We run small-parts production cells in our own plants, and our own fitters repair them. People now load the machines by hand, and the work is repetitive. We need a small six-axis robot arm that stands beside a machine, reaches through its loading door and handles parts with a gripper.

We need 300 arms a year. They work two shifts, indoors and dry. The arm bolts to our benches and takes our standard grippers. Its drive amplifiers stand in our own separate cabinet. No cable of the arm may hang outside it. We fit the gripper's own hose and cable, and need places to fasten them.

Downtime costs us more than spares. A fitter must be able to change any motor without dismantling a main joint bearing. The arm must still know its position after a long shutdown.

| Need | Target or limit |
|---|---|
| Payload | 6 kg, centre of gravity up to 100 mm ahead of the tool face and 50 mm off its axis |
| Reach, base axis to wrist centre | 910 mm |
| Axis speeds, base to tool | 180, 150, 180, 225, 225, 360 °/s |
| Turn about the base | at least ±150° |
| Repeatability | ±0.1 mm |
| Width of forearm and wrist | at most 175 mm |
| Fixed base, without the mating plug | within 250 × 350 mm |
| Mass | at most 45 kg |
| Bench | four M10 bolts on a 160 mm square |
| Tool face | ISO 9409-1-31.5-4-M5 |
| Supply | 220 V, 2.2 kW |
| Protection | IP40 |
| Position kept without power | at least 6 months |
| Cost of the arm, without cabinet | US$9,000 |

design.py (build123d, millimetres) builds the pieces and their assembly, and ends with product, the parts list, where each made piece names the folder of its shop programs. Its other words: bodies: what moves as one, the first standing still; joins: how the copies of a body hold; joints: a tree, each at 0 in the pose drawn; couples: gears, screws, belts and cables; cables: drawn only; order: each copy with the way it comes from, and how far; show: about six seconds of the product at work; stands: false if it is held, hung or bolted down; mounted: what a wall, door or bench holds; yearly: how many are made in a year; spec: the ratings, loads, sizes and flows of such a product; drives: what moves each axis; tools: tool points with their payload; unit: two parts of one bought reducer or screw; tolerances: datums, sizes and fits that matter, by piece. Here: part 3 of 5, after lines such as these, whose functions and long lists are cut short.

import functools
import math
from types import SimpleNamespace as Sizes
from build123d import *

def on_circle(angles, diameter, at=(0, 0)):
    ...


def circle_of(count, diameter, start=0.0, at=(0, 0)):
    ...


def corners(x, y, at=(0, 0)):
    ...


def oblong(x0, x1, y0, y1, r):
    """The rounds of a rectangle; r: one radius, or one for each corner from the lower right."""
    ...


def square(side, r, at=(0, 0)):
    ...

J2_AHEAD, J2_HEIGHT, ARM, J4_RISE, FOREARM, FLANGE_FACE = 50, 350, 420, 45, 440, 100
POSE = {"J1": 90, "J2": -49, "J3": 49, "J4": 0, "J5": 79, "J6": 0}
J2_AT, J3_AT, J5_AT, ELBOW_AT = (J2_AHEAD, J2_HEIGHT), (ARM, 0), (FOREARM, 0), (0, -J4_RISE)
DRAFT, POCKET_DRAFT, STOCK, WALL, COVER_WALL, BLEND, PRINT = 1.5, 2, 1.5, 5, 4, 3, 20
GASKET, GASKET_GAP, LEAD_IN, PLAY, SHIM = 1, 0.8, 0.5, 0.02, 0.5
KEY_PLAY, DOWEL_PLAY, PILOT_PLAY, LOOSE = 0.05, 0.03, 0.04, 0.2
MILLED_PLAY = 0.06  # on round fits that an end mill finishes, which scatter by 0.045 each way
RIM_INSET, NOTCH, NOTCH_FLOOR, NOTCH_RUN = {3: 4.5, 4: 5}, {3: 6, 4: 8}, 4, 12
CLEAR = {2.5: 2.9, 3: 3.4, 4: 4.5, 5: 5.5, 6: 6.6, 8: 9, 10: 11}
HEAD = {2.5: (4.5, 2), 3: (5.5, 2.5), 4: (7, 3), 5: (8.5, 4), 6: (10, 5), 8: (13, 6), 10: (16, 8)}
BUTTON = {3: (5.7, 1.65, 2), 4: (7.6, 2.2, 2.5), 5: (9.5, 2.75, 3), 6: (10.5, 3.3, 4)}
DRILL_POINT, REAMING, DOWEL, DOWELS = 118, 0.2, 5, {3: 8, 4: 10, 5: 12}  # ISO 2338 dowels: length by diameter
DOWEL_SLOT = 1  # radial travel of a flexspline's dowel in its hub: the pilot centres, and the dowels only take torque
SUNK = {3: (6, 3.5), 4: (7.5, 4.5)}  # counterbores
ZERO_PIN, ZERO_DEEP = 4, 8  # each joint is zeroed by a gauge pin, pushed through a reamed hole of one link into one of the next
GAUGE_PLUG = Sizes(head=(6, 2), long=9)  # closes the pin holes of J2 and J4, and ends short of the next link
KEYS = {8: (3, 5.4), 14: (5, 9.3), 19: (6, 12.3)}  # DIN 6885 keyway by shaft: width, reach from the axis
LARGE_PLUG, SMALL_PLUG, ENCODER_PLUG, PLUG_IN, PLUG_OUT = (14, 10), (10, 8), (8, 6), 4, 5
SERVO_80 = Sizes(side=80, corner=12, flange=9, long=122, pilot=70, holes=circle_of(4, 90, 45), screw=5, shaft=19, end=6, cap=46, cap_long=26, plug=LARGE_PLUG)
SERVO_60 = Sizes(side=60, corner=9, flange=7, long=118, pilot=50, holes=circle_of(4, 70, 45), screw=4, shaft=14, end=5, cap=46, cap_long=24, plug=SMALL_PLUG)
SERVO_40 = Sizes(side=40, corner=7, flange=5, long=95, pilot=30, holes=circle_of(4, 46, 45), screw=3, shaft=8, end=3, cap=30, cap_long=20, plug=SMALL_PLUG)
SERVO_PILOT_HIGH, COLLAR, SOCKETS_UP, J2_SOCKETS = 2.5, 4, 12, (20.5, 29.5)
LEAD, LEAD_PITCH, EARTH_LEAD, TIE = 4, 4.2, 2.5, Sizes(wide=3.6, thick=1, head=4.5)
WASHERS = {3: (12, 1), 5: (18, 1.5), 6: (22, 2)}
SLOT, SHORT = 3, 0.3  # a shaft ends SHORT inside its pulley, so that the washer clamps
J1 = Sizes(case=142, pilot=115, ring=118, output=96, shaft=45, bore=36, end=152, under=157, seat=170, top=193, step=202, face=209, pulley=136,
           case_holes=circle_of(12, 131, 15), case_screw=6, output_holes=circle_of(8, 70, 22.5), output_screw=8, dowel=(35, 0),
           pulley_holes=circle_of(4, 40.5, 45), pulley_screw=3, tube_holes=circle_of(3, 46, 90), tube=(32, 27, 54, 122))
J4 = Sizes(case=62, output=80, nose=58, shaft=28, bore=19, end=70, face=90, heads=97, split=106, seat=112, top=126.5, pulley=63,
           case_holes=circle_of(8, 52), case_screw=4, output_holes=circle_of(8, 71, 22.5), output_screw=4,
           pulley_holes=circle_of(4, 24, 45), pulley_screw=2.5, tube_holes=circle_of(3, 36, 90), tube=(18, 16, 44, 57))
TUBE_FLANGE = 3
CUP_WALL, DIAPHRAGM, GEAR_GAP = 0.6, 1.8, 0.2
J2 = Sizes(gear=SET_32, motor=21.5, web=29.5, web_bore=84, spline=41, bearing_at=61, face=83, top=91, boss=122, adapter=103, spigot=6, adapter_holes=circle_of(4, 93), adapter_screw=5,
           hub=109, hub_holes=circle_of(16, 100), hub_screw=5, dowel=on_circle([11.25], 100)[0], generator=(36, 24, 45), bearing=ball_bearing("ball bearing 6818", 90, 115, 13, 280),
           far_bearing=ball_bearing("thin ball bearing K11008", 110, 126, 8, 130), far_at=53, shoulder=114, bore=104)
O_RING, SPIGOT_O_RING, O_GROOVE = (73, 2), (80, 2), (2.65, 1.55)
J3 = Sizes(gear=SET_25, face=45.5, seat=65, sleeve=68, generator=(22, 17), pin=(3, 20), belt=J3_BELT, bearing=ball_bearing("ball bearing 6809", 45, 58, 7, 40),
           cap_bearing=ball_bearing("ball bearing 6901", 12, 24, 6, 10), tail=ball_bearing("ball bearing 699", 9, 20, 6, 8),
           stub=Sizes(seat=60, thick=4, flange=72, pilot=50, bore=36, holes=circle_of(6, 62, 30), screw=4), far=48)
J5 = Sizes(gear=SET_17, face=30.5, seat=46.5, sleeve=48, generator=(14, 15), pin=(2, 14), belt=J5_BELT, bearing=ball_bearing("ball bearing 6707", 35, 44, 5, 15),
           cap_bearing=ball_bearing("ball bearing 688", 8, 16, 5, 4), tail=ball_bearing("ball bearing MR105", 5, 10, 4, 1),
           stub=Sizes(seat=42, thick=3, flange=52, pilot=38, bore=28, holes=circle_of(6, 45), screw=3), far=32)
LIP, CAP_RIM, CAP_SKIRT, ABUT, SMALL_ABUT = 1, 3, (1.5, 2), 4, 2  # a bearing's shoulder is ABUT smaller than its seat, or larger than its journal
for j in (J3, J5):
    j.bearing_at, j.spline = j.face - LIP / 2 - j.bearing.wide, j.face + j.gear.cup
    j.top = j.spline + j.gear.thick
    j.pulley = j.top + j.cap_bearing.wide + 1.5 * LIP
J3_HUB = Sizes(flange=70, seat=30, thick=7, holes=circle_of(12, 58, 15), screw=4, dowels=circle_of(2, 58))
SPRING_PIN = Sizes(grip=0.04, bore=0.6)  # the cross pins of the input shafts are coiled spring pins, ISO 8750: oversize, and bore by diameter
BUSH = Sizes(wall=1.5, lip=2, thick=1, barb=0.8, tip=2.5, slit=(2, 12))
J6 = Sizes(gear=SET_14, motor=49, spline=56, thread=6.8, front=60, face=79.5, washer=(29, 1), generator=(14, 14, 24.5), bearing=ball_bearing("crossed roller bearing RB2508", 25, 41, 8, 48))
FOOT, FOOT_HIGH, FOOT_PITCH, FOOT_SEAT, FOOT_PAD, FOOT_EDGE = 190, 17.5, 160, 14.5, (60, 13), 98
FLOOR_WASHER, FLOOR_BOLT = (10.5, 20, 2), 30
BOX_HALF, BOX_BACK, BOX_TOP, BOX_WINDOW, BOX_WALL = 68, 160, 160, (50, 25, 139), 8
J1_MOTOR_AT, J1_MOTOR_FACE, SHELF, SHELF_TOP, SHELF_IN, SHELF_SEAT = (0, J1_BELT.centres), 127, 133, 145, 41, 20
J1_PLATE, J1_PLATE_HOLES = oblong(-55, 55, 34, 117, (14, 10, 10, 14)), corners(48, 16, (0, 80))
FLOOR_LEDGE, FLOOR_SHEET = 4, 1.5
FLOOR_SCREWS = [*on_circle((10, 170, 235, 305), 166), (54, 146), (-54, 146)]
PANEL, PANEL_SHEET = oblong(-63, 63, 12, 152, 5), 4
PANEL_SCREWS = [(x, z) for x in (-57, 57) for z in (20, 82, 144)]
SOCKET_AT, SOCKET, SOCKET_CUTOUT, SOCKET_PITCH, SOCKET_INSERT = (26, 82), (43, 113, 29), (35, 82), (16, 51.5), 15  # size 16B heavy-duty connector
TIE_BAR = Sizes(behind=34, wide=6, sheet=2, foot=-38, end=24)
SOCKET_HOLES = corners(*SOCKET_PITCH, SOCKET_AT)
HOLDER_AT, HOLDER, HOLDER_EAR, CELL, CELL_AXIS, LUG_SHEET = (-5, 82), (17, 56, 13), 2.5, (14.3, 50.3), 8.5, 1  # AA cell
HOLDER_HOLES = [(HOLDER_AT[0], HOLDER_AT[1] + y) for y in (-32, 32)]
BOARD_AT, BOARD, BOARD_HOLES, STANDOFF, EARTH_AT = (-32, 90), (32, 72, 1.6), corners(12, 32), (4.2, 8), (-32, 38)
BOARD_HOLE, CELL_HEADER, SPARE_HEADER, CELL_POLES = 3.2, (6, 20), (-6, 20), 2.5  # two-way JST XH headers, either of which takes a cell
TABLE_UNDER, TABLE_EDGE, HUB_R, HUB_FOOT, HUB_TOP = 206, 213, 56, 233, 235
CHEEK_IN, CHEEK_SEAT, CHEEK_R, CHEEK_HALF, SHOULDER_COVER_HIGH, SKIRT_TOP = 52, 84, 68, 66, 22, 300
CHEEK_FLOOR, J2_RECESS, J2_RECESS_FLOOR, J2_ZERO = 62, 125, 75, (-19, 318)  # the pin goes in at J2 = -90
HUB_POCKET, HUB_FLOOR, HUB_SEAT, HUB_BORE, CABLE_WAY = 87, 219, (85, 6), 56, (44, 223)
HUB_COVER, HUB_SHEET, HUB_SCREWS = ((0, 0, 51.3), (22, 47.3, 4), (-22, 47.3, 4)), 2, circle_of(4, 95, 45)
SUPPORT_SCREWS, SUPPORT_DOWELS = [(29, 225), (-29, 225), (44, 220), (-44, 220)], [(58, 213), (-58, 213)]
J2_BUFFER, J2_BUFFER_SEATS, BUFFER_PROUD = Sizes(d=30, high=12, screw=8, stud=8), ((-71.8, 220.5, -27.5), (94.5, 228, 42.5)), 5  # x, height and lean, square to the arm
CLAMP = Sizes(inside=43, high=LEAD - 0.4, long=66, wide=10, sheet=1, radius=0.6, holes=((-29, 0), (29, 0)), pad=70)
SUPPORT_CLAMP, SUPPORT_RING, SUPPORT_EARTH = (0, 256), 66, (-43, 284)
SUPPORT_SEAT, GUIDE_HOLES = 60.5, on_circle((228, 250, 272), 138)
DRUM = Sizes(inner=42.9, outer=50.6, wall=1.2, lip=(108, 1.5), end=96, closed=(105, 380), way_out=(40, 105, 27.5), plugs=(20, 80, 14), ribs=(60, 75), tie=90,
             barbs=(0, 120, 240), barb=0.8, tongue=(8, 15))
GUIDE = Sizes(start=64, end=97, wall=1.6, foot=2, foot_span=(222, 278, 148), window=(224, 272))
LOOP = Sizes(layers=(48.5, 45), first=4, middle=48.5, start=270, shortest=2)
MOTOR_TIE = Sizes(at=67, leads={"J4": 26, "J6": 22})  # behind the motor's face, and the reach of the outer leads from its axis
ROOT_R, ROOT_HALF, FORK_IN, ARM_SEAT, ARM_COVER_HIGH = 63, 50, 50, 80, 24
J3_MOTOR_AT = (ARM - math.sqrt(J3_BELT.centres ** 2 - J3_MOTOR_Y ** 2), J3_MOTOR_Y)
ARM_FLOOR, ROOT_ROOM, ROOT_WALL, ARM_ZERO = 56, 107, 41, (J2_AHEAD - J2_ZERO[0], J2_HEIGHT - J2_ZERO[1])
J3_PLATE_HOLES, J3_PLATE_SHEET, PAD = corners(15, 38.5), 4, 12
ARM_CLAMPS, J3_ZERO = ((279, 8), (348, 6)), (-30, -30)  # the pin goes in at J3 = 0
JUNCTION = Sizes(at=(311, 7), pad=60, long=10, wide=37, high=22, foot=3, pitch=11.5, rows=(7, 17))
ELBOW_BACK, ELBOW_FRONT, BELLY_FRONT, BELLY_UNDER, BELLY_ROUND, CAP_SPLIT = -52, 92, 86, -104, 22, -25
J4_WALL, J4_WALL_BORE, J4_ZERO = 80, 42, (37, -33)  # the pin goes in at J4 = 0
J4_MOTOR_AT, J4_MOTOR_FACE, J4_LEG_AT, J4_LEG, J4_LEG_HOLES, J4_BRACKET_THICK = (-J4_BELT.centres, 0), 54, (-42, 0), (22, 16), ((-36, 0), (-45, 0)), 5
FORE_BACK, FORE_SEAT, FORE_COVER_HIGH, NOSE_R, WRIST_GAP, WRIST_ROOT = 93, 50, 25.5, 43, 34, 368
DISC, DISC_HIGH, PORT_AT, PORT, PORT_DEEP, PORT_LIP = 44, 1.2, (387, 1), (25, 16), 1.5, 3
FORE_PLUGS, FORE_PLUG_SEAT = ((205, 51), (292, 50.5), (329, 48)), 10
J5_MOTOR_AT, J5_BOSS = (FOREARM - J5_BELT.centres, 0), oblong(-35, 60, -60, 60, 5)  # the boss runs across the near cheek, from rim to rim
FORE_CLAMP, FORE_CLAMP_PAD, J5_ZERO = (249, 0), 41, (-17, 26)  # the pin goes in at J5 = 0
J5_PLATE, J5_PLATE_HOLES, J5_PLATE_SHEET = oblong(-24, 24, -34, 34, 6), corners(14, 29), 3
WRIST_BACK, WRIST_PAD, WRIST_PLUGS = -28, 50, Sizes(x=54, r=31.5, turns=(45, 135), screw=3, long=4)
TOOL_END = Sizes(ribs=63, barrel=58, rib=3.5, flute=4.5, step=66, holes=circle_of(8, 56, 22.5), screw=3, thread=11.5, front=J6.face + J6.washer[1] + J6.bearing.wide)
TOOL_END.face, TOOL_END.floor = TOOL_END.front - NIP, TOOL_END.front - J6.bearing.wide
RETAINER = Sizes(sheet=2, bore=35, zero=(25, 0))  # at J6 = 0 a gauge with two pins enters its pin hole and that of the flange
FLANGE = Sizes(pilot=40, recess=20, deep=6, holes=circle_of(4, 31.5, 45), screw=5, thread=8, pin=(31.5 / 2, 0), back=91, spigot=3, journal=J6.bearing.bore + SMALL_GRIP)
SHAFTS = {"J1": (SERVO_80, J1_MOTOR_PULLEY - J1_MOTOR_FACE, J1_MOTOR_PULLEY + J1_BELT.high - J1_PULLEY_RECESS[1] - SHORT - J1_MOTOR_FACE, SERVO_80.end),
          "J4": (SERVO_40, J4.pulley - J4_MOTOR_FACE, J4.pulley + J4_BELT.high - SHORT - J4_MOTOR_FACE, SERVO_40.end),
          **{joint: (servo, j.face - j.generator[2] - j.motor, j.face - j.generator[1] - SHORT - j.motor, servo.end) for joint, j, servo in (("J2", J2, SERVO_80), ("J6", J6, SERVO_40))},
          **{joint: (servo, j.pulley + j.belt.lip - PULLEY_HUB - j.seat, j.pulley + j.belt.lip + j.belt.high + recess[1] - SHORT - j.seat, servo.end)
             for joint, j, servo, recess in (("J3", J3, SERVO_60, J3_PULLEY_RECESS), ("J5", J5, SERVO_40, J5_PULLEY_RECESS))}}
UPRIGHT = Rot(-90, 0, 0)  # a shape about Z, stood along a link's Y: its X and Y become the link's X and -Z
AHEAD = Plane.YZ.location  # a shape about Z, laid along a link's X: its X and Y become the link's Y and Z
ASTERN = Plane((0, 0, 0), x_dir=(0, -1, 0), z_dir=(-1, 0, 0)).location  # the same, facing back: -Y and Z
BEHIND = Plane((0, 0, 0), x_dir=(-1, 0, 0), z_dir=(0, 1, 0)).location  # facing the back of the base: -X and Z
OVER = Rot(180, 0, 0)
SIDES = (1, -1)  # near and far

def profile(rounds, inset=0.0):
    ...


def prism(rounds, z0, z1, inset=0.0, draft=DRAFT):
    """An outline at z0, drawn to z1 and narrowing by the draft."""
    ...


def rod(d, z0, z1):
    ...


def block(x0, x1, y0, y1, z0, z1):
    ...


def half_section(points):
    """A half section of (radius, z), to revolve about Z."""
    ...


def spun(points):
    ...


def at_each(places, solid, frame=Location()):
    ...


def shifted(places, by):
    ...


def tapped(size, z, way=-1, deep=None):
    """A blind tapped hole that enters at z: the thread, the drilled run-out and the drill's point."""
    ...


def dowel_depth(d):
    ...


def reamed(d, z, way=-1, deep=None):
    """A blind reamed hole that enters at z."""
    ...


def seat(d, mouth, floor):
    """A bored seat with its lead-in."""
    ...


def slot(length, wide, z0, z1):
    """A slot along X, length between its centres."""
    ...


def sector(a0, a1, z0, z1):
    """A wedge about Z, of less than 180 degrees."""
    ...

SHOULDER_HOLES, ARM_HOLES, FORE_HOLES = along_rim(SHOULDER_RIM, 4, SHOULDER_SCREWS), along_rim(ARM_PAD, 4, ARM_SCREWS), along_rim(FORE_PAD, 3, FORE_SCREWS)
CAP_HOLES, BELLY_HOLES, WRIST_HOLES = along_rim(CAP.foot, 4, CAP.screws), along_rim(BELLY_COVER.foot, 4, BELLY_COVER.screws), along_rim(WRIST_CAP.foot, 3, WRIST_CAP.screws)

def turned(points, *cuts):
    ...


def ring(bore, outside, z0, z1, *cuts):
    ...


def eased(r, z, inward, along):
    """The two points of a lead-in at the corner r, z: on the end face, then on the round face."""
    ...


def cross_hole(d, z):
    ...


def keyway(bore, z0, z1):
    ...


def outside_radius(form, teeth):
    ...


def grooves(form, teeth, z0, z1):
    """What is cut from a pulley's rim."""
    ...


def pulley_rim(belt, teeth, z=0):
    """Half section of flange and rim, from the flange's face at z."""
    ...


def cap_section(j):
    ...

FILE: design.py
def gear_cap(j):
    outside, inside = cap_section(j)
    return turned(outside + inside[::-1], at_each(j.gear.case_holes, rod(CLEAR[j.gear.case_screw], j.top, j.top + CAP_RIM)))


def make_j3_gear_cap():
    return gear_cap(J3)


def make_j5_gear_cap():
    return gear_cap(J5)


def pin_station(j):
    return j.face + (j.generator[1] + j.gear.cup) / 2


def input_section(j):
    """From the tail journal to the pulley, whose flange is inboard."""
    tail, r, neck, collar = (j.tail.bore - PLAY) / 2, (j.cap_bearing.bore - PLAY) / 2, (j.tail.bore + SMALL_ABUT) / 2 - LEAD_IN / 2, (j.cap_bearing.bore + SMALL_ABUT) / 2
    end, shoulder, abuts = j.face - j.tail.wide / 2, j.face + j.tail.wide / 2, j.top + j.cap_bearing.wide
    return [*eased(tail, end, -1, 1), (tail, shoulder), (neck, shoulder), (r, shoulder + 2 * LIP), (r, abuts), (collar, abuts), (collar, j.pulley),
            *pulley_rim(j.belt, j.belt.teeth, j.pulley)]


def input_shaft(j):
    section, belt = input_section(j), j.belt
    return turned([(0, section[0][1]), *section, (0, section[-1][1])], grooves(belt.form, belt.teeth, j.pulley + belt.lip, j.pulley + belt.high), cross_hole(j.pin[0], pin_station(j)))


def make_j3_input_shaft():
    return input_shaft(J3)


def make_j5_input_shaft():
    return input_shaft(J5)


def j3_hub_section():
    flange, r, top, floor = (J3_HUB.flange - PILOT_PLAY) / 2, (J3.bearing.bore - PLAY) / 2, J3_HUB.seat + J3_HUB.thick, J3.face - J3.tail.wide / 2
    shoulder, seat_r, under = (J3.bearing.bore + ABUT) / 2, J3.tail.seat / 2, (J3.tail.outer - SMALL_ABUT) / 2
    outside = [*eased(flange, J3_HUB.seat, -1, 1), (flange, top), (shoulder, top), (shoulder, J3.bearing_at), (r, J3.bearing_at), *eased(r, J3.face, -1, -1)[::-1]]
    return outside, [(0, J3_HUB.seat), (0, floor - LIP), (under, floor - LIP), (under, floor), (seat_r, floor), *eased(seat_r, J3.face, 1, -1)[::-1]]


def dowel_slots(j, way):
    """Two blind radial slots in a hub, for the dowels of its flexspline."""
    return at_each(j.gear.pin_holes, slot(DOWEL_SLOT, j.gear.pin + MILLED_PLAY, j.face, j.face + way * dowel_depth(j.gear.pin)))


def make_j3_hub():
    """Takes the torque from the flexspline's small screw circle, in steel, out to a wide dowelled one on the elbow housing."""
    (outside, inside), top, (sunk, deep) = j3_hub_section(), J3_HUB.seat + J3_HUB.thick, SUNK[J3_HUB.screw]
    return turned(outside + inside[::-1], at_each(J3_HUB.holes, rod(CLEAR[J3_HUB.screw], J3_HUB.seat, top) + rod(sunk, top - deep, top)),
                  at_each(J3_HUB.dowels, rod(DOWEL + DOWEL_PLAY, J3_HUB.seat, top)),
                  at_each(J3.gear.boss_holes, rod(J3.gear.boss_screw, J3_HUB.seat, J3.face)), dowel_slots(J3, -1))


def j2_hub_section():
    r, room, spigot = (J2.bearing.bore - PLAY) / 2, J2.gear.room / 2, J2.face - FLANGE.spigot
    return [*eased(r, J2.bearing_at, -1, 1), (r, CHEEK_SEAT), (J2.hub / 2, CHEEK_SEAT), (J2.hub / 2, J2.top), (0, J2.top)], [*eased(room, J2.bearing_at, 1, 1), (room, spigot), (0, spigot)]


def make_j2_hub():
    """A steel cup round the J2 flexspline: its floor takes the torque, and its wall carries the near bearing."""
    gear, (outside, inside), r, spigot = J2.gear, j2_hub_section(), (J2.gear.boss[1] - MILLED_PLAY) / 2, J2.face - FLANGE.spigot
    return turned(outside + inside[::-1], spun([*eased(r, spigot, -1, 1), (r, J2.face), (gear.room / 2, J2.face), (gear.room / 2, spigot)]),
                  at_each(gear.boss_holes, rod(gear.boss_screw, J2.face, J2.top)), dowel_slots(J2, 1),
                  *(at_each(places, rod(d, CHEEK_SEAT, J2.top)) for places, d in ((J2.hub_holes, CLEAR[J2.hub_screw]), ([J2.dowel], DOWEL + DOWEL_PLAY))))


SPIGOT_GROOVE = J2.web + (J2.spigot - O_GROOVE[0]) / 2


def adapter_section():
    r, bore, end = (J2.web_bore - PILOT_PLAY) / 2, SERVO_80.pilot / 2, J2.web + J2.spigot
    outside = [*eased(J2.adapter / 2, J2.motor, -1, 1), (J2.adapter / 2, J2.web), (r, J2.web), *eased(r, end, -1, -1)[::-1]]
    return outside, [*eased(bore, J2.motor, 1, 1), (bore, end)]


def make_j2_adapter():
    """Centres the J2 motor in the arm and seals the grease in; motor, adapter and wave generator come out together, through the far cheek."""
    (outside, inside), (wide, deep) = adapter_section(), O_GROOVE
    return turned(outside + inside[::-1], rod(J2.web_bore + 1, SPIGOT_GROOVE, SPIGOT_GROOVE + wide) - rod(J2.web_bore - 2 * deep, J2.web, J2.spline),
                  rod(O_RING[0] + 2 * wide, J2.motor, J2.motor + deep) - rod(O_RING[0], J2.motor, J2.web),
                  at_each(J2.adapter_holes, rod(CLEAR[J2.adapter_screw], J2.motor, J2.web)), at_each(SERVO_80.holes, rod(SERVO_80.screw, J2.motor, J2.web)))


def tool_end_rounds():
    """The ribbed outline: a rib round each screw, and a hollow to each side of it."""
    rib, flute, barrel, circle = TOOL_END.rib, TOOL_END.flute, TOOL_END.barrel / 2, math.hypot(*TOOL_END.holes[0])
    aside = math.degrees(math.acos((circle ** 2 + (barrel + flute) ** 2 - (rib + flute + 0.05) ** 2) / (2 * circle * (barrel + flute))))
    rounds = []
    for x, y in TOOL_END.holes:
        before, after = on_circle([math.degrees(math.atan2(y, x)) + way * aside for way in (-1, 1)], 2 * (barrel + flute + 0.01))
        rounds += [(*before, -flute), (x, y, rib), (*after, -flute), (0, 0, barrel)]
    return rounds


def make_tool_end():
    """The black ribbed housing over the J6 gear set, with the seat of the flange's bearing."""
    with BuildPart() as housing:
        add(prism(tool_end_rounds(), J6.front, TOOL_END.face, draft=0))
        add([seat(J6.gear.case + PLAY, J6.front, TOOL_END.step), rod(J6.gear.room, J6.front, TOOL_END.face)], mode=Mode.SUBTRACT)
        add(seat(J6.bearing.outer + PLAY, TOOL_END.face, TOOL_END.floor), mode=Mode.SUBTRACT)
        add(at_each(TOOL_END.holes, rod(CLEAR[TOOL_END.screw], J6.front, TOOL_END.face)), mode=Mode.SUBTRACT)
    return housing.part


def make_bearing_retainer():
    """Clamps the outer ring of the J6 bearing."""
    with BuildPart() as retainer:
        with BuildSketch():
            add(profile(tool_end_rounds()))
            Circle(RETAINER.bore / 2, mode=Mode.SUBTRACT)
            with Locations(TOOL_END.holes):
                Circle(CLEAR[TOOL_END.screw] / 2, mode=Mode.SUBTRACT)
            with Locations(RETAINER.zero):
                Circle(ZERO_PIN / 2, mode=Mode.SUBTRACT)
        extrude(amount=RETAINER.sheet)
    return retainer.part


def make_j6_clamp_washer():
    """Lies between flexspline and flange, and backs the pressed inner ring of the J6 bearing."""
    gear, reach = J6.gear, math.hypot(*J6.gear.boss_holes[0])
    with BuildPart() as washer:
        with BuildSketch():
            Circle(J6.washer[0] / 2)
            Circle((gear.boss[1] + LOOSE) / 2, mode=Mode.SUBTRACT)
            with PolarLocations(reach / 2, len(gear.boss_holes), 180 / len(gear.boss_holes)):
                SlotCenterToCenter(reach, CLEAR[gear.boss_screw], mode=Mode.SUBTRACT)
        extrude(amount=J6.washer[1])
    return washer.part


def flange_section():
    r, journal, neck, spigot = (FLANGE.pilot - PLAY) / 2, FLANGE.journal / 2, J6.washer[0] / 2, (J6.gear.boss[1] - PLAY) / 2
    back, floor = J6.face + J6.washer[1], FLANGE_FACE - FLANGE.deep
    outside = [(0, back - FLANGE.spigot), *eased(spigot, back - FLANGE.spigot, -1, 1), (spigot, back), *eased(journal, back, -1, 1), (journal, TOOL_END.front), (neck, TOOL_END.front),
               (neck, FLANGE.back), (r, FLANGE.back), *eased(r, FLANGE_FACE, -1, -1)[::-1]]
    return outside, [(0, floor), (FLANGE.recess / 2, floor), *eased(FLANGE.recess / 2, FLANGE_FACE, 1, -1)[::-1]]


def make_tool_flange():
    outside, inside = flange_section()
    return turned(outside + inside[::-1], at_each(FLANGE.holes, tapped(FLANGE.screw, FLANGE_FACE, deep=FLANGE.thread)), Pos(*FLANGE.pin) * reamed(DOWEL, FLANGE_FACE),
                  at_each(J6.gear.boss_holes, tapped(J6.gear.boss_screw, J6.face + J6.washer[1], 1)))


# ---------------------------------------------------------------- cable drum and guide of J2, battery board

def barrel_rounds(servo):
    """A motor's barrel: an octagon with round corners."""
    r = 0.275 * servo.side
    return [(*at, r) for at in circle_of(8, (servo.side - 2 * r) / math.cos(math.pi / 8), 22.5)]


def make_j2_cable_drum():
    """Sits on the J2 motor and lines the arm's journal, so that the leads roll on plastic only; three tongues snap behind the journal."""
    outer, bore, mouth, (wide, long) = 2 * (DRUM.outer + DRUM.wall), 2 * DRUM.outer, J2.far_at + J2.far_bearing.wide, DRUM.tongue
    *way_out, window = DRUM.way_out
    catch = -ROOT_WALL + LOOSE / 2
    barb = spun([(DRUM.outer, catch), (outer / 2 + DRUM.barb, catch), (outer / 2, catch + 4), (DRUM.outer, catch + 4)]) & block(0, outer, -wide / 2, wide / 2, -mouth, 0)
    slit = block(DRUM.outer - 1, outer, -wide / 2 - 1, wide / 2 + 1, catch - 1, catch + long) - block(0, outer, -wide / 2, wide / 2, catch, 0)
    channel = SERVO_80.side / 2 + TIE.thick + 2 * LOOSE
    with BuildPart() as drum:
        add([rod(outer, 0, -mouth), rod(DRUM.lip[0], -mouth, -mouth - DRUM.lip[1])])
        add(rod(bore, -DRUM.wall, -DRUM.end), mode=Mode.SUBTRACT)
        add([sector(*way_out, 1, -window), sector(DRUM.closed[1] - 360, DRUM.closed[0], 1, -DRUM.wall) & rod(bore, 1, -window)], mode=Mode.SUBTRACT)
        add([Rot(0, 0, turn) * slit for turn in DRUM.barbs], mode=Mode.SUBTRACT)
        add([rod(2 * DRUM.inner, 0, -DRUM.end), *(Rot(0, 0, turn) * barb for turn in DRUM.barbs)])
        add([Rot(0, 0, turn) * block(DRUM.inner - 1, DRUM.outer + LOOSE, -1, 1, -window - 1, -mouth) for turn in DRUM.ribs])
        add([prism(barrel_rounds(SERVO_80), -DRUM.end - 1, 1, -LOOSE, 0), sector(*DRUM.plugs[:2], 1, -DRUM.plugs[2]) & rod(bore - LOOSE, 1, -window)], mode=Mode.SUBTRACT)
        add([Rot(0, 0, DRUM.tie) * block(0, reach, -TIE.wide / 2 - LOOSE, TIE.wide / 2 + LOOSE, top, -window - LOOSE) for reach, top in ((channel, 1), (DRUM.inner + 1, 1.5 - window))],
            mode=Mode.SUBTRACT)
    return drum.part


def make_j2_cable_guide():
    """The standing half of the outer wall, with a window for the leads."""
    *span, reach = GUIDE.foot_span
    top = -SUPPORT_RING - GUIDE.foot
    with BuildPart() as guide:
        add([rod(2 * (DRUM.outer + GUIDE.wall), -GUIDE.start, -GUIDE.end), sector(*span, -SUPPORT_RING, top) & rod(reach, 0, top)])
        add([rod(2 * DRUM.outer, 0, -GUIDE.end), sector(*GUIDE.window, top, -GUIDE.end - 1)], mode=Mode.SUBTRACT)
        add(at_each(GUIDE_HOLES, rod(CLEAR[3], 0, top)), mode=Mode.SUBTRACT)
    return guide.part


def make_battery_board():
    with BuildPart() as board:
        with BuildSketch():
            Rectangle(*BOARD[:2])
            with Locations(BOARD_HOLES):
                Circle(BOARD_HOLE / 2, mode=Mode.SUBTRACT)
        extrude(amount=BOARD[2])
    return board.part


# ---------------------------------------------------------------- bought units and standard parts

POWER, ENCODER = 0, 1


def plug_size(servo, kind):
    return (servo.plug, ENCODER_PLUG)[kind]


def socket_on(servo, kind, on_barrel=False):
    """Where a plug enters a motor: on the boss of the encoder cap, or, for J2, on a corner flat of the barrel."""
    if on_barrel:
        return Rot(0, 0, 45) * Pos(servo.side / 2, 0, -J2_SOCKETS[kind]) * Rot(0, 90, 0)
    return Pos(servo.side / 2 - 1, SIDES[kind] * (servo.plug[0] / 2 + 1), SOCKETS_UP - servo.long) * Rot(0, 90, 0)


def junction_socket(column, kind):
    return Pos((column - 1) * JUNCTION.pitch, JUNCTION.long / 2, JUNCTION.rows[kind]) * UPRIGHT * Rot(0, 0, 90)


def plug_section(size, z0, z1, grip=0.0):
    """Keyed by one cut corner."""
    a, b = (size[1] + grip) / 2, (size[0] + grip) / 2
    return Solid.extrude(Face(Wire.make_polygon([(a, -b, z0), (a, b - 2, z0), (a - 2, b, z0), (-a, b, z0), (-a, -b, z0)])), (0, 0, z1 - z0))


def make_plug(size):
    with BuildPart() as plug:
        add(plug_section(size, -PLUG_IN, PLUG_OUT, 2 * PLAY))
    return plug.part


def make_junction():
    """The sockets that end the fixed harness of J4, J5 and J6; its foot has the holes of a cable clamp."""
    with BuildPart() as sockets:
        Box(CLAMP.long, JUNCTION.long, JUNCTION.foot, align=(Align.CENTER, Align.CENTER, Align.MIN))
        Box(JUNCTION.wide, JUNCTION.long, JUNCTION.high, align=(Align.CENTER, Align.CENTER, Align.MIN))
        add(at_each(CLAMP.holes, rod(CLEAR[3], 0, JUNCTION.foot)), mode=Mode.SUBTRACT)
        add([junction_socket(column, kind) * plug_section(plug_size(SERVO_40, kind), -PLUG_IN, 1) for column in range(3) for kind in (POWER, ENCODER)], mode=Mode.SUBTRACT)
    return sockets.part


def make_servo(servo, direct=False):
    """Housing, stator, brake and encoder; the mounting face lies on Z = 0. direct: the J2 motor, with plain flange holes and its sockets on the barrel."""
    sockets, (wide, long) = SOCKETS_UP - servo.long, servo.plug
    with BuildPart() as motor:
        extrude(profile(square(servo.side, servo.corner)), servo.flange, dir=(0, 0, -1))
        extrude(profile(barrel_rounds(servo)), servo.long - servo.cap_long, dir=(0, 0, -1))
        add([rod(servo.cap, -servo.long, 0), rod(servo.pilot - PLAY, 0, SERVO_PILOT_HIGH)])
        if not direct:
            add(block(0, servo.side / 2 - 1, -wide - 2, wide + 2, sockets - long / 2 - 1.5, sockets + long / 2 + 1.5))
        add(rod(servo.shaft + COLLAR + 0.4, -servo.side / 2, 5), mode=Mode.SUBTRACT)
        add([socket_on(servo, kind, direct) * plug_section(plug_size(servo, kind), -PLUG_IN, 1) for kind in (POWER, ENCODER)], mode=Mode.SUBTRACT)
        add(at_each(servo.holes, rod(CLEAR[servo.screw] if direct else servo.screw, -servo.flange - 1, 1)), mode=Mode.SUBTRACT)
    return motor.part


def make_rotor(joint):
    """A motor's shaft with its key, and the collar that its pulley is drawn against."""
    servo, collar, end, screw = SHAFTS[joint]
    wide, reach = KEYS[servo.shaft]
    with BuildPart() as shaft:
        add([rod(servo.shaft + COLLAR, 0.5 - servo.side / 2, collar), rod(servo.shaft - PLAY, collar, end), block(0, reach - 0.2, KEY_PLAY - wide / 2, wide / 2 - KEY_PLAY, collar + 1, end - 1)])
        add(rod(screw, end - 2.5 * screw, end + 1), mode=Mode.SUBTRACT)
    return shaft.part


# A gear set is drawn from its flexspline's boss on Z = 0; the teeth are left out, and the wave generator is drawn round

def make_circular_spline(gear):
    bore, spigot, top = gear.pitch / 2 + CUP_WALL / 2 + GEAR_GAP, gear.spigot[0] / 2, gear.cup + gear.thick
    return turned([(bore, gear.cup - gear.spigot[1]), (spigot, gear.cup - gear.spigot[1]), (spigot, gear.cup), ((gear.case - PLAY) / 2, gear.cup), ((gear.case - PLAY) / 2, top), (bore, top)],
                  at_each(gear.case_holes, rod(CLEAR[gear.case_screw], gear.cup, top)))


def make_flexspline(gear):
    (hub, bore, thick), r, end = gear.boss, (gear.pitch + CUP_WALL) / 2, gear.cup + gear.thick - LEAD_IN
    return turned([(bore / 2, 0), (hub / 2, 0), (hub / 2, DIAPHRAGM), (r, DIAPHRAGM), (r, end), (r - CUP_WALL, end), (r - CUP_WALL, DIAPHRAGM + CUP_WALL), (hub / 2, DIAPHRAGM + CUP_WALL),
                   (hub / 2, thick), (bore / 2, thick)],
                  at_each(gear.boss_holes, rod(CLEAR[gear.boss_screw], 0, thick)) + at_each(gear.pin_holes, rod(gear.pin, 0, thick)))


def wave_generator(gear, bore, hub, z0, nose, z1, fixing):
    r, low, top = (gear.pitch - CUP_WALL) / 2 - GEAR_GAP, gear.cup + SHORT, gear.cup + gear.thick - SHORT
    return turned([(bore / 2, z0), (hub / 2, z0), (hub / 2, low), (r, low), (r, top), (nose / 2, top), (nose / 2, z1), (bore / 2, z1)], fixing)


def make_keyed_generator(j, servo):
    hub, z0, z1 = j.generator
    return wave_generator(j.gear, servo.shaft, hub, z0, hub, z1, keyway(servo.shaft, z0, z1))


def make_pinned_generator(j):
    bore = j.cap_bearing.bore
    return wave_generator(j.gear, bore, *j.generator, bore + SMALL_ABUT, j.top - j.face, cross_hole(j.pin[0], pin_station(j) - j.face))


def make_j1_case():
    split = J1.seat + 8
    return turned([(J1.shaft / 2 + 0.3, J1.under), ((J1.pilot - PLAY) / 2, J1.under), ((J1.pilot - PLAY) / 2, J1.seat), (J1.case / 2, J1.seat), (J1.case / 2, J1.top),
                   (J1.ring / 2 + 0.3, J1.top), (J1.ring / 2 + 0.3, split), (J1.shaft / 2 + 0.3, split)], at_each(J1.case_holes, rod(CLEAR[J1.case_screw], J1.under, J1.top)))


def make_j1_output():
    split, lip, guide = J1.seat + 8.3, J1.step + 0.3, J1.tube[0] / 2 + 0.1
    return turned([(J1.shaft / 2 + 0.3, split), (J1.ring / 2, split), (J1.ring / 2, J1.step), ((J1.output - PLAY) / 2, J1.step), ((J1.output - PLAY) / 2, J1.face),
                   (guide, J1.face), (guide, lip), (J1.shaft / 2 + 0.3, lip)],
                  at_each(J1.output_holes, rod(J1.output_screw, J1.face - 14, J1.face)), at_each(J1.tube_holes, rod(3, J1.face - 6, J1.face)), Pos(*J1.dowel) * reamed(DOWEL + DOWEL_PLAY, J1.face))


def make_j1_input():
    return ring(J1.bore, J1.shaft - PLAY, J1.end, J1.step, at_each(J1.pulley_holes, rod(J1.pulley_screw, J1.end, J1.end + 7)))


def make_j4_case():
    return ring(J4.shaft + 0.6, J4.case - PLAY, J4.face, J4.split, at_each(J4.case_holes, rod(J4.case_screw, J4.face, J4.face + 9)))


def make_j4_output():
    split, lip, r, guide = J4.split + 0.3, J4.top - 3.7, (J4.output - PLAY) / 2, J4.tube[0] / 2 + 0.1
    return turned([(J4.case / 2 + 0.3, J4.heads), (r, J4.heads), (r, J4.seat), (J4.nose / 2, J4.seat), (J4.nose / 2, J4.top), (guide, J4.top), (guide, lip),
                   (J4.shaft / 2 + 0.3, lip), (J4.shaft / 2 + 0.3, split), (J4.case / 2 + 0.3, split)],
                  at_each(J4.output_holes, rod(CLEAR[J4.output_screw], J4.heads, J4.seat)), at_each(J4.tube_holes, rod(3, J4.top - 7, J4.top)))


def make_j4_input():
    return ring(J4.bore, J4.shaft - PLAY, J4.end, J4.top - 4, at_each(J4.pulley_holes, rod(J4.pulley_screw, J4.end, J4.end + 7)))


def make_bearing_ring(b, outer):
    return ring(b.split + 0.2, b.outer, 0, b.wide) if outer else ring(b.bore, b.split, 0, b.wide)

def make_cable_bush(j):
    """Lines a stub, where the harness turns and twists in it; four fingers snap behind the stub's end."""
    r, end = j.stub.bore / 2 - 0.1, j.far - j.bearing.wide - j.stub.seat - j.stub.thick - 0.1
    tip, (wide, long) = end - BUSH.tip, BUSH.slit
    return turned([(r - BUSH.wall, tip), (r - 0.2, tip), (r + BUSH.barb, end), (r, end), (r, 0), (r + BUSH.lip, 0), (r + BUSH.lip, BUSH.thick), (r - LEAD_IN, BUSH.thick), (r - BUSH.wall, 0)],
                  *(Rot(0, 0, turn) * block(-2 * r, 2 * r, -wide / 2, wide / 2, tip, end + long) for turn in (0, 90)))


def cable_tie(rounds, head):
    """A strap drawn tight round an outline, with its head at the place given."""
    with BuildPart() as tie:
        with BuildSketch():
            add(profile(rounds, -TIE.thick))
            with Locations(head):
                Rectangle(TIE.head, TIE.head, align=(Align.MIN, Align.CENTER))
            add(profile(rounds), mode=Mode.SUBTRACT)
        extrude(amount=TIE.wide / 2, both=True)
    return tie.part


def make_drum_tie():
    inner, outer, top = SERVO_80.side / 2 + TIE.thick + 2 * LOOSE, LOOP.layers[0] + LEAD / 2, 0.5
    return cable_tie(oblong(inner, outer, TIE.thick - DRUM.way_out[2], top, 0.5), Pos((inner + outer) / 2, top) * Rot(0, 0, 90))


def make_motor_tie(joint):
    leads = [(MOTOR_TIE.leads[joint], side * (SERVO_40.plug[0] / 2 + 1), LEAD / 2) for side in (-1, 1)]
    return cable_tie([*leads, *barrel_rounds(SERVO_40)[1:-1]], Rot(0, 0, 135) * Pos(SERVO_40.side / 2, 0))


def make_belt(belt):
    """An HTD belt from the reducer's pulley at X = 0 to the motor's; the teeth that lie in the pulleys are left out"""
    form = belt.form
    r, motor_r = (outside_radius(form, teeth) for teeth in (belt.teeth, belt.motor_teeth))
    pulleys, lean = ((belt.centres, 0, motor_r), (0, 0, r)), math.degrees(math.asin((r - motor_r) / belt.centres))
    free = int((belt.centres - 2 * math.sqrt(2 * r * form.deep) - form.groove) / form.pitch)
    with BuildPart() as band:
        with BuildSketch():
            add(profile(pulleys, -form.back))
            add(profile(pulleys), mode=Mode.SUBTRACT)
            with Locations([Rot(0, 0, -side * lean) * Pos(belt.centres / 2, side * (r - form.deep / 4)) for side in SIDES]), GridLocations(form.pitch, 1, free, 1):
                Circle(form.groove / 2 - 0.1)
        extrude(amount=belt.wide)
    return band.part


@functools.cache
def make_screw(size, long, button=False):
    head, high, key = BUTTON[size] if button else (HEAD[size][0], size, HEAD[size][1])
    top = [(head / 2, 0.15 * high), (0.42 * head, 0.6 * high), (0.62 * key, high)] if button else [(head / 2, 0.9 * high), (0.45 * head, high)]
    with BuildPart() as screw:
        revolve(half_section([(0, -long), (0.39 * size, -long), (size / 2, 0.11 * size - long), (size / 2, 0), (head / 2, 0), *top, (0, high)]), Axis.Z)
        with BuildSketch(Plane.XY.offset(high)):
            RegularPolygon(key / 2, 6, major_radius=False)
        extrude(amount=-0.55 * high, mode=Mode.SUBTRACT)
    return screw.part


def make_grease_plug():
    size, long = WRIST_PLUGS.screw, WRIST_PLUGS.long
    with BuildPart() as plug:
        revolve(half_section([(0, -long), (0.39 * size, -long), (size / 2, 0.12 * size - long), (size / 2, 0), (0, 0)]), Axis.Z)
        with BuildSketch():
            RegularPolygon(size / 4, 6, major_radius=False)
        extrude(amount=-size / 2, mode=Mode.SUBTRACT)
    return plug.part


def make_pin(d, long):
    r, chamfer = d / 2, d / 10
    return turned([(0, 0), (r - chamfer, 0), (r, chamfer), (r, long - chamfer), (r - chamfer, long), (0, long)])


def make_spring_pin(d, long):
    r, bore, chamfer = (d + SPRING_PIN.grip) / 2, SPRING_PIN.bore * d / 2, d / 10
    return turned([(bore, 0), (r - chamfer, 0), (r, chamfer), (r, long - chamfer), (r - chamfer, long), (bore, long)])


def make_o_ring(size):
    with BuildPart() as seal:
        Torus(sum(size) / 2, size[1] / 2)
    return seal.part


def make_j2_buffer():
    b = J2_BUFFER
    return turned([(0, -b.stud), (b.screw / 2, -b.stud), (b.screw / 2, 0), (b.d / 2, 0), (b.d / 2, b.high - 1), (b.d / 2 - 1, b.high), (0, b.high)])


def make_stop_sleeve(stop):
    return ring(stop.pin[0] - LOOSE, stop.sleeve[0], 0, stop.sleeve[1])


def make_gauge_plug():
    """Closes a gauge-pin hole from its covered side; its head lies on Z = 0."""
    (head, high), long, r = GAUGE_PLUG.head, GAUGE_PLUG.long, ZERO_PIN / 2 + PLAY
    return turned([(0, -long), *eased(r, -long, -1, 1), (r, 0), (head / 2, 0), (head / 2, high), (0, high)])


def make_port_plug():
    """Closes the inspection port of a forearm cover."""
    with BuildPart() as plug:
        with BuildSketch():
            SlotOverall(PORT[0] - 0.4, PORT[1] - 0.4)
        extrude(amount=PORT_DEEP - 0.3)
        with BuildSketch():
            SlotOverall(PORT[0] - 2 * PORT_LIP + 0.3, PORT[1] - 2 * PORT_LIP + 0.3)
        extrude(amount=PORT_DEEP - COVER_WALL - 1.5)
        with BuildSketch(Plane.XY.offset(PORT_DEEP - COVER_WALL - 0.5)):  # the bead behind the wall
            SlotOverall(PORT[0] - 2 * PORT_LIP + 1.2, PORT[1] - 2 * PORT_LIP + 1.2)
        extrude(amount=-1)
    return plug.part


def make_connector():
    """Bulkhead housing with its insert, two locking levers and the bar that the cables are tied to; its flange lies on Z = 0."""
    wide, long, high = SOCKET
    with BuildPart() as connector:
        with BuildSketch():
            RectangleRounded(wide, long, 4)
            with Locations(corners(*SOCKET_PITCH)):
                Circle(CLEAR[4] / 2, mode=Mode.SUBTRACT)
        extrude(amount=4)
        with BuildSketch():
            RectangleRounded(wide - 0.5, long - 20, 4)
        extrude(amount=high)
        with BuildSketch(Plane.XY.offset(high)):
            RectangleRounded(*SOCKET_CUTOUT, 2)
            RectangleRounded(SOCKET_CUTOUT[0] - 6, SOCKET_CUTOUT[1] - 14, 2, mode=Mode.SUBTRACT)
        extrude(amount=-12, mode=Mode.SUBTRACT)
        with BuildSketch():
            RectangleRounded(SOCKET_CUTOUT[0] - 1, SOCKET_CUTOUT[1] - 1, 2)
        extrude(amount=-SOCKET_INSERT)
        add([block(side * (wide / 2 - 1), side * (wide / 2 + 3), end * 22, end * 42, 12, high + 4) for side in (1, -1) for end in (1, -1)])
        x, rear = (-LEAD / 2, -LEAD / 2 - TIE_BAR.sheet), -TIE_BAR.behind
        add([block(*x, TIE_BAR.foot, TIE_BAR.foot + TIE_BAR.sheet, -SOCKET_INSERT, rear), block(*x, TIE_BAR.foot, TIE_BAR.end, rear + TIE_BAR.wide, rear)])
    return connector.part


def make_cell_holder():
    with BuildPart() as holder:
        Box(*HOLDER, align=(Align.CENTER, Align.CENTER, Align.MIN))
        with BuildSketch():
            SlotCenterToCenter(math.dist(*HOLDER_HOLES), 7, 90)
            with Locations(shifted(HOLDER_HOLES, (-HOLDER_AT[0], -HOLDER_AT[1]))):
                Circle(CLEAR[3] / 2, mode=Mode.SUBTRACT)
        extrude(amount=HOLDER_EAR)
        add([Pos(0, 0, CELL_AXIS) * UPRIGHT * rod(CELL[0], -CELL[1] / 2, CELL[1] / 2), block(-CELL[0] / 2, CELL[0] / 2, -CELL[1] / 2, CELL[1] / 2, CELL_AXIS, 20)], mode=Mode.SUBTRACT)
    return holder.part


def make_cell():
    r, long = CELL[0] / 2, CELL[1]
    return turned([(0, 0), (r, 0), (r, long - 1.2), (2.5, long - 1.2), (2.5, long), (0, long)])


def make_earth_lug():
    with BuildPart() as lug:
        with BuildSketch():
            Circle(4)
            Rectangle(4, 12, align=(Align.CENTER, Align.MIN))
            Circle(2.15, mode=Mode.SUBTRACT)
        extrude(amount=LUG_SHEET)
        add(block(-2, 2, 7, 12, 0, 4))
    return lug.part



BASE = Pos(0, 0, FLOOR_BOLT - FOOT_SEAT - FLOOR_WASHER[2])  # the floor bolts reach this far into the bench
TABLE = BASE * Rot(0, 0, POSE["J1"] - 90)
SHOULDER = TABLE * Rot(90, 0, 0)
UPPER = SHOULDER * Pos(*J2_AT) * Rot(0, 0, 90 - POSE["J2"])
ELBOW = UPPER * Pos(*J3_AT) * Rot(0, 0, -90 - POSE["J3"]) * Pos(0, J4_RISE)
FORE = ELBOW * Rot(POSE["J4"], 0, 0)
WRIST = FORE * Pos(*J5_AT) * Rot(0, 0, -POSE["J5"])
TOOL = WRIST * Rot(POSE["J6"], 0, 0) * AHEAD
J2_AXIS, J3_AXIS, J5_AXIS, J4_AXIS, J6_AXIS = SHOULDER * Pos(*J2_AT), UPPER * Pos(*J3_AT), FORE * Pos(*J5_AT), ELBOW * AHEAD, WRIST * AHEAD
ELBOW_HUB, J2_SET, J6_SET = ELBOW * Pos(*ELBOW_AT), Pos(0, 0, J2.face) * OVER, Pos(0, 0, J6.face) * OVER
MOTORS = {"J1": BASE * Pos(*J1_MOTOR_AT, J1_MOTOR_FACE) * Rot(0, 0, -90), "J2": UPPER * Pos(0, 0, J2.motor), "J3": UPPER * Pos(*J3_MOTOR_AT, J3.seat) * Rot(0, 0, 180),
          "J4": J4_AXIS * Pos(*J4_MOTOR_AT, J4_MOTOR_FACE), "J5": FORE * Pos(*J5_MOTOR_AT, J5.seat) * Rot(0, 0, 180), "J6": J6_AXIS * Pos(0, 0, J6.motor) * Rot(0, 0, -90)}
PLUGS = {joint: [place * socket_on(SHAFTS[joint][0], kind, joint == "J2") for kind in (POWER, ENCODER)] for joint, place in MOTORS.items()}
JUNCTION_PLACE, JOINED = UPPER * Pos(*JUNCTION.at, -JUNCTION.pad) * Rot(0, 0, 90) * OVER, ("J5", "J6", "J4")
JUNCTION_PLUGS = {joint: [JUNCTION_PLACE * junction_socket(column, kind) for kind in (POWER, ENCODER)] for column, joint in enumerate(JOINED)}
INSIDE = BASE * BEHIND * Pos(0, 0, BOX_BACK)  # the connector plate's inner face
BOARD_PLACE = INSIDE * Pos(*BOARD_AT, PANEL_SHEET - STANDOFF[1]) * OVER
HOLDER_PLACE, EARTH_PLACE = INSIDE * Pos(*HOLDER_AT) * OVER, INSIDE * Pos(*EARTH_AT) * Rot(0, 0, 90) * OVER
SHOULDER_EARTH = SHOULDER * Pos(*SUPPORT_EARTH, -CLAMP.pad) * OVER
CLAMP_PLACES = [SHOULDER * Pos(*SUPPORT_CLAMP, -CLAMP.pad) * OVER, *(UPPER * Pos(*at, -CLAMP.pad) * Rot(0, 0, 90) * OVER for at in ARM_CLAMPS),
                FORE * Pos(*FORE_CLAMP, -FORE_CLAMP_PAD) * Rot(0, 0, 90) * OVER]
ELBOW_REAR, WRIST_REAR = ELBOW * ASTERN * Pos(0, 0, -ELBOW_BACK), WRIST * ASTERN * Pos(0, 0, -WRIST_BACK)
COVERED, HEADS = GASKET_GAP, GASKET_GAP + NOTCH_FLOOR
SQUEEZED = (GASKET_GAP - GASKET) / 2
SHAFT_ENDS = {f"{joint} rotor": place * Pos(0, 0, SHAFTS[joint][2] + SHORT) for joint, place in MOTORS.items()}
LARGE_SHAFTS, SMALL_SHAFTS = ("J1 rotor", "J2 rotor"), ("J4 rotor", "J5 rotor", "J6 rotor")

# Each bearing: sizes, place, and for its inner and its outer ring the piece that it sits on and how it is held.
# No bearing has both rings pressed: the one in retaining compound finds its place in line with the others while that cures, and comes free with heat.
BEARINGS = {"J2 near bearing": (J2.bearing, UPPER * Pos(0, 0, J2.bearing_at), ("J2 hub", "glue"), ("Upper arm", "glue")),
            "J2 bearing": (J2.far_bearing, UPPER * Pos(0, 0, -J2.far_at) * OVER, ("Upper arm", "glue"), ("Support cheek", "glue")),
            "J6 bearing": (J6.bearing, J6_AXIS * Pos(0, 0, TOOL_END.front) * OVER, ("Tool flange", "press"), ("Tool end", None))}
for joint, j, axis, hub, link in (("J3", J3, J3_AXIS, "J3 hub", "Elbow housing"), ("J5", J5, J5_AXIS, "Wrist body", "Wrist body")):
    BEARINGS |= {f"{joint} near bearing": (j.bearing, axis * Pos(0, 0, j.bearing_at), (hub, "glue"), (f"{joint} sleeve", "press")),
                 f"{joint} bearing": (j.bearing, axis * Pos(0, 0, -j.far), (f"{joint} stub", "glue"), (link, "press")),
                 f"{joint} cap bearing": (j.cap_bearing, axis * Pos(0, 0, j.top), (f"{joint} input shaft", "glue"), (f"{joint} gear cap", "press")),
                 f"{joint} tail bearing": (j.tail, axis * Pos(0, 0, j.face - j.tail.wide / 2), (f"{joint} input shaft", "glue"), (hub, "press"))}

# Dowels, each half in the piece that it is pressed into: diameter, and for each that piece, the frame, the place and the joint face
DOWELLED = {"Dowel": (DOWEL, [*(("Shoulder", SHOULDER, at, -CHEEK_IN) for at in SUPPORT_DOWELS), ("Shoulder", TABLE, J1.dowel, J1.face), ("Shoulder", J2_AXIS, J2.dowel, CHEEK_SEAT),
                              *(("J2 flexspline", J2_AXIS, at, J2.face) for at in J2.gear.pin_holes), *(("Elbow housing", ELBOW_HUB, at, J3_HUB.seat) for at in J3_HUB.dowels)]),
            "J3 dowel": (J3.gear.pin, [("J3 flexspline", ELBOW_HUB, at, J3.face) for at in J3.gear.pin_holes]),
            "J5 dowel": (J5.gear.pin, [("J5 flexspline", WRIST, at, J5.face) for at in J5.gear.pin_holes])}


def heads(frame, places, z, way=1):
    """Screws whose heads bear at z, and stand toward +Z or -Z."""
    return [frame * Pos(x, y, z) * (Location() if way > 0 else OVER) for x, y, *_ in places]


def end_screws(size, *shafts):
    return [SHAFT_ENDS[shaft] * Pos(0, 0, WASHERS[size][1]) for shaft in shafts]


# The heads lie in the far cheek's pocket and inside the elbow's front wall, which is cast there and leans by its draft
GAUGE_PLUG_PLACES = heads(SHOULDER, [J2_ZERO], -CHEEK_FLOOR, -1) + heads(J4_AXIS, [J4_ZERO], J4_WALL - 3, -1)

CAP_SCREW, BUTTON_SCREW = "ISO4762", "ISO7380"
# All screws but the two earth screws go in with medium thread lock; the names say so only for those that spin
# The screws of the gear sets, hubs and reducers are of class 12.9, as the gear maker asks; those of the flexsplines bear on steel.
# The cover screws are tightened only until the gaskets are squeezed by a fifth.
SCREWS = {  # standard, thread, length, body, places
    "Floor bolt": (CAP_SCREW, 10, FLOOR_BOLT, "base", heads(BASE, corners(FOOT_PITCH / 2, FOOT_PITCH / 2), FOOT_SEAT + FLOOR_WASHER[2])),
    "Floor plate screw": (BUTTON_SCREW, 4, 8, "base", heads(BASE, FLOOR_SCREWS, FLOOR_LEDGE - FLOOR_SHEET, -1)),
    "Connector plate screw": (CAP_SCREW, 4, 10, "base", heads(INSIDE, PANEL_SCREWS, PANEL_SHEET)),
    "Connector screw": (CAP_SCREW, 4, 8, "base", heads(INSIDE, SOCKET_HOLES, PANEL_SHEET + 4)),
    "Earth screw": (BUTTON_SCREW, 4, 5, "base", heads(EARTH_PLACE, [(0, 0)], LUG_SHEET)),
    "Holder screw": (CAP_SCREW, 3, 6, "base", heads(INSIDE, HOLDER_HOLES, -HOLDER_EAR, -1)),
    "Board screw": (CAP_SCREW, 3, 6, "base", heads(BOARD_PLACE, BOARD_HOLES, BOARD[2])),
    "J1 case screw": (CAP_SCREW, J1.case_screw, 35, "base", heads(BASE, J1.case_holes, J1.top)),
    "J1 motor screw": (BUTTON_SCREW, SERVO_80.screw, 12, "base", heads(MOTORS["J1"], SERVO_80.holes, SHELF - J1_MOTOR_FACE)),
    "J1 plate screw": (CAP_SCREW, 5, 16, "base", heads(BASE, J1_PLATE_HOLES, J1_MOTOR_FACE, -1)),
    "J1 pulley screw, thread lock": (CAP_SCREW, J1.pulley_screw, 20, "J1 input", heads(BASE, J1.pulley_holes, J1.pulley, -1)),
    "Large shaft screw, thread lock": (BUTTON_SCREW, SERVO_80.end, 12, LARGE_SHAFTS, end_screws(SERVO_80.end, *LARGE_SHAFTS)),
    "J1 tube screw": (CAP_SCREW, 3, 8, "shoulder", heads(TABLE, J1.tube_holes, J1.face + TUBE_FLANGE)),
    "J1 output screw": (CAP_SCREW, J1.output_screw, 20, "shoulder", heads(TABLE, J1.output_holes, HUB_FLOOR)),
    "Access cover screw": (BUTTON_SCREW, 3, 8, "shoulder", heads(TABLE, HUB_SCREWS, HUB_TOP + HUB_SHEET)),
    "Support screw": (CAP_SCREW, 6, 20, "shoulder", heads(SHOULDER, SUPPORT_SCREWS, -SUPPORT_SEAT, -1)),
    "J2 output screw": (CAP_SCREW, J2.gear.boss_screw, 16, "shoulder", heads(J2_AXIS * J2_SET, J2.gear.boss_holes, J2.gear.boss[2])),
    "J2 hub screw": (CAP_SCREW, J2.hub_screw, 16, "shoulder", heads(J2_AXIS, J2.hub_holes, J2.top)),
    "Cable guide screw": (BUTTON_SCREW, 3, 8, "shoulder", heads(J2_AXIS, GUIDE_HOLES, -SUPPORT_RING - GUIDE.foot, -1)),
    "Shoulder clamp screw": (CAP_SCREW, 3, 6, "shoulder", heads(CLAMP_PLACES[0], CLAMP.holes, CLAMP.sheet)),
    "Shoulder earth screw": (BUTTON_SCREW, 4, 8, "shoulder", heads(SHOULDER_EARTH, [(0, 0)], LUG_SHEET)),
    "Shoulder cover screw": (CAP_SCREW, 4, 10, "shoulder", [s for way in (1, -1) for s in heads(SHOULDER, SHOULDER_HOLES, way * (CHEEK_SEAT + HEADS), way)]),
    "J2 motor screw": (CAP_SCREW, SERVO_80.screw, 16, "upper arm", heads(MOTORS["J2"], SERVO_80.holes, -SERVO_80.flange, -1)),
    "J2 adapter screw": (CAP_SCREW, J2.adapter_screw, 16, "upper arm", heads(UPPER, J2.adapter_holes, J2.motor, -1)),
    "J2 case screw": (CAP_SCREW, J2.gear.case_screw, 25, "upper arm", heads(UPPER, J2.gear.case_holes, J2.spline + J2.gear.thick)),
    "J3 case screw": (CAP_SCREW, J3.gear.case_screw, 30, "upper arm", heads(J3_AXIS, J3.gear.case_holes, J3.top + CAP_RIM)),
    "J3 stub screw": (CAP_SCREW, J3.stub.screw, 12, "upper arm", heads(J3_AXIS, J3.stub.holes, -J3.stub.seat - J3.stub.thick, -1)),
    "J3 motor screw": (CAP_SCREW, SERVO_60.screw, 10, "upper arm", heads(MOTORS["J3"], SERVO_60.holes, J3_PLATE_SHEET)),
    "J3 plate screw": (CAP_SCREW, 4, 12, "upper arm", heads(MOTORS["J3"], J3_PLATE_HOLES, J3_PLATE_SHEET)),
    "J3 shaft screw, thread lock": (BUTTON_SCREW, SERVO_60.end, 12, "J3 rotor", end_screws(SERVO_60.end, "J3 rotor")),
    "Junction screw": (CAP_SCREW, 3, 8, "upper arm", heads(JUNCTION_PLACE, CLAMP.holes, JUNCTION.foot)),
    "Arm clamp screw": (CAP_SCREW, 3, 6, "upper arm", [s for place in CLAMP_PLACES[1:3] for s in heads(place, CLAMP.holes, CLAMP.sheet)]),
    "Arm cover screw": (CAP_SCREW, 4, 12, "upper arm", [s for way in (1, -1) for s in heads(UPPER, ARM_HOLES, way * (ARM_SEAT + HEADS), way)]),
    "J3 output screw": (CAP_SCREW, J3.gear.boss_screw, 16, "elbow", heads(ELBOW_HUB, J3.gear.boss_holes, J3.face + J3.gear.boss[2])),
    "J3 hub screw": (CAP_SCREW, J3_HUB.screw, 10, "elbow", heads(ELBOW_HUB, J3_HUB.holes, J3_HUB.seat + J3_HUB.thick - SUNK[J3_HUB.screw][1])),
    "J4 case screw": (CAP_SCREW, J4.case_screw, 16, "elbow", heads(J4_AXIS, J4.case_holes, J4_WALL, -1)),
    "J4 motor screw": (CAP_SCREW, SERVO_40.screw, 10, "elbow", heads(MOTORS["J4"], SERVO_40.holes, J4_BRACKET_THICK)),
    "J4 bracket screw": (CAP_SCREW, 4, 35, "elbow", heads(J4_AXIS, J4_LEG_HOLES, J4_MOTOR_FACE, -1)),
    "J4 pulley screw, thread lock": (CAP_SCREW, J4.pulley_screw, 12, "J4 input", heads(J4_AXIS, J4.pulley_holes, J4.pulley, -1)),
    "Small shaft screw, thread lock": (BUTTON_SCREW, SERVO_40.end, 8, SMALL_SHAFTS, end_screws(SERVO_40.end, *SMALL_SHAFTS)),
    "Elbow cover screw": (CAP_SCREW, 4, 12, "elbow", heads(ELBOW_REAR, CAP_HOLES + BELLY_HOLES, HEADS)),
    "J4 tube screw": (CAP_SCREW, 3, 8, "forearm", heads(FORE * AHEAD, J4.tube_holes, J4.top + TUBE_FLANGE)),
    "J4 output screw": (CAP_SCREW, J4.output_screw, 25, "forearm", heads(FORE * AHEAD, J4.output_holes, J4.heads, -1)),
    "J5 case screw": (CAP_SCREW, J5.gear.case_screw, 20, "forearm", heads(J5_AXIS, J5.gear.case_holes, J5.top + CAP_RIM)),
    "J5 stub screw": (CAP_SCREW, J5.stub.screw, 10, "forearm", heads(J5_AXIS, J5.stub.holes, -J5.stub.seat - J5.stub.thick, -1)),
    "J5 motor screw": (CAP_SCREW, SERVO_40.screw, 8, "forearm", heads(MOTORS["J5"], SERVO_40.holes, J5_PLATE_SHEET)),
    "J5 plate screw": (CAP_SCREW, 3, 8, "forearm", heads(MOTORS["J5"], J5_PLATE_HOLES, J5_PLATE_SHEET)),
    "Forearm clamp screw": (CAP_SCREW, 3, 6, "forearm", heads(CLAMP_PLACES[3], CLAMP.holes, CLAMP.sheet)),
    "Forearm plug screw": (BUTTON_SCREW, 4, 5, "forearm", [FORE * UPRIGHT * Pos(x, 0, y) for x, y in FORE_PLUGS]),
    "Forearm cover screw": (CAP_SCREW, 3, 10, "forearm", [s for way in (1, -1) for s in heads(FORE, FORE_HOLES, way * (FORE_SEAT + HEADS), way)]),
    "J5 output screw": (CAP_SCREW, J5.gear.boss_screw, 14, "wrist", heads(WRIST, J5.gear.boss_holes, J5.face + J5.gear.boss[2])),
    "J6 motor screw": (CAP_SCREW, SERVO_40.screw, 8, "wrist", heads(J6_AXIS, SERVO_40.holes, J6.spline - SUNK[3][1])),
    "J6 case screw": (CAP_SCREW, J6.gear.case_screw, 12, "wrist", heads(J6_AXIS, J6.gear.case_holes, J6.spline + J6.gear.thick)),
    "Tool end screw": (CAP_SCREW, TOOL_END.screw, 40, "wrist", heads(J6_AXIS, TOOL_END.holes, TOOL_END.front + RETAINER.sheet)),
    "Wrist cap screw": (CAP_SCREW, 3, 10, "wrist", heads(WRIST_REAR, WRIST_HOLES, HEADS)),
    "Flange screw": (CAP_SCREW, J6.gear.boss_screw, 12, "flange", heads(TOOL * J6_SET, J6.gear.boss_holes, J6.gear.boss[2])),
}


def screws(name):
    standard, size, long, _, places = SCREWS[name]
    return [place * make_screw(size, long, standard == BUTTON_SCREW) for place in places]


def gaskets(frame, piece, seat_z):
    return [frame * Pos(0, 0, z) * piece for z in (seat_z + SQUEEZED, -seat_z - SQUEEZED - GASKET)]


def washers(size, *shafts):
    piece = ring(CLEAR[size] - 0.2, WASHERS[size][0], 0, WASHERS[size][1])
    return [SHAFT_ENDS[shaft] * piece for shaft in shafts]


def bearing(name, outer):
    sizes, place, *_ = BEARINGS[name]
    return place * make_bearing_ring(sizes, outer)


def dowels(name):
    d, seats = DOWELLED[name]
    pin = make_pin(d, DOWELS[d])
    return [frame * Pos(*at, face - DOWELS[d] / 2) * pin for _, frame, at, face in seats]


def plugs(kind, servo, places):
    plug = make_plug(plug_size(servo, kind))
    return [pair[kind] * plug for pair in places]


def stop_pin(frame, stop):
    return frame * Pos(*stop.at, stop.seat + stop.sleeve[1] - stop.pin[1]) * make_pin(*stop.pin)
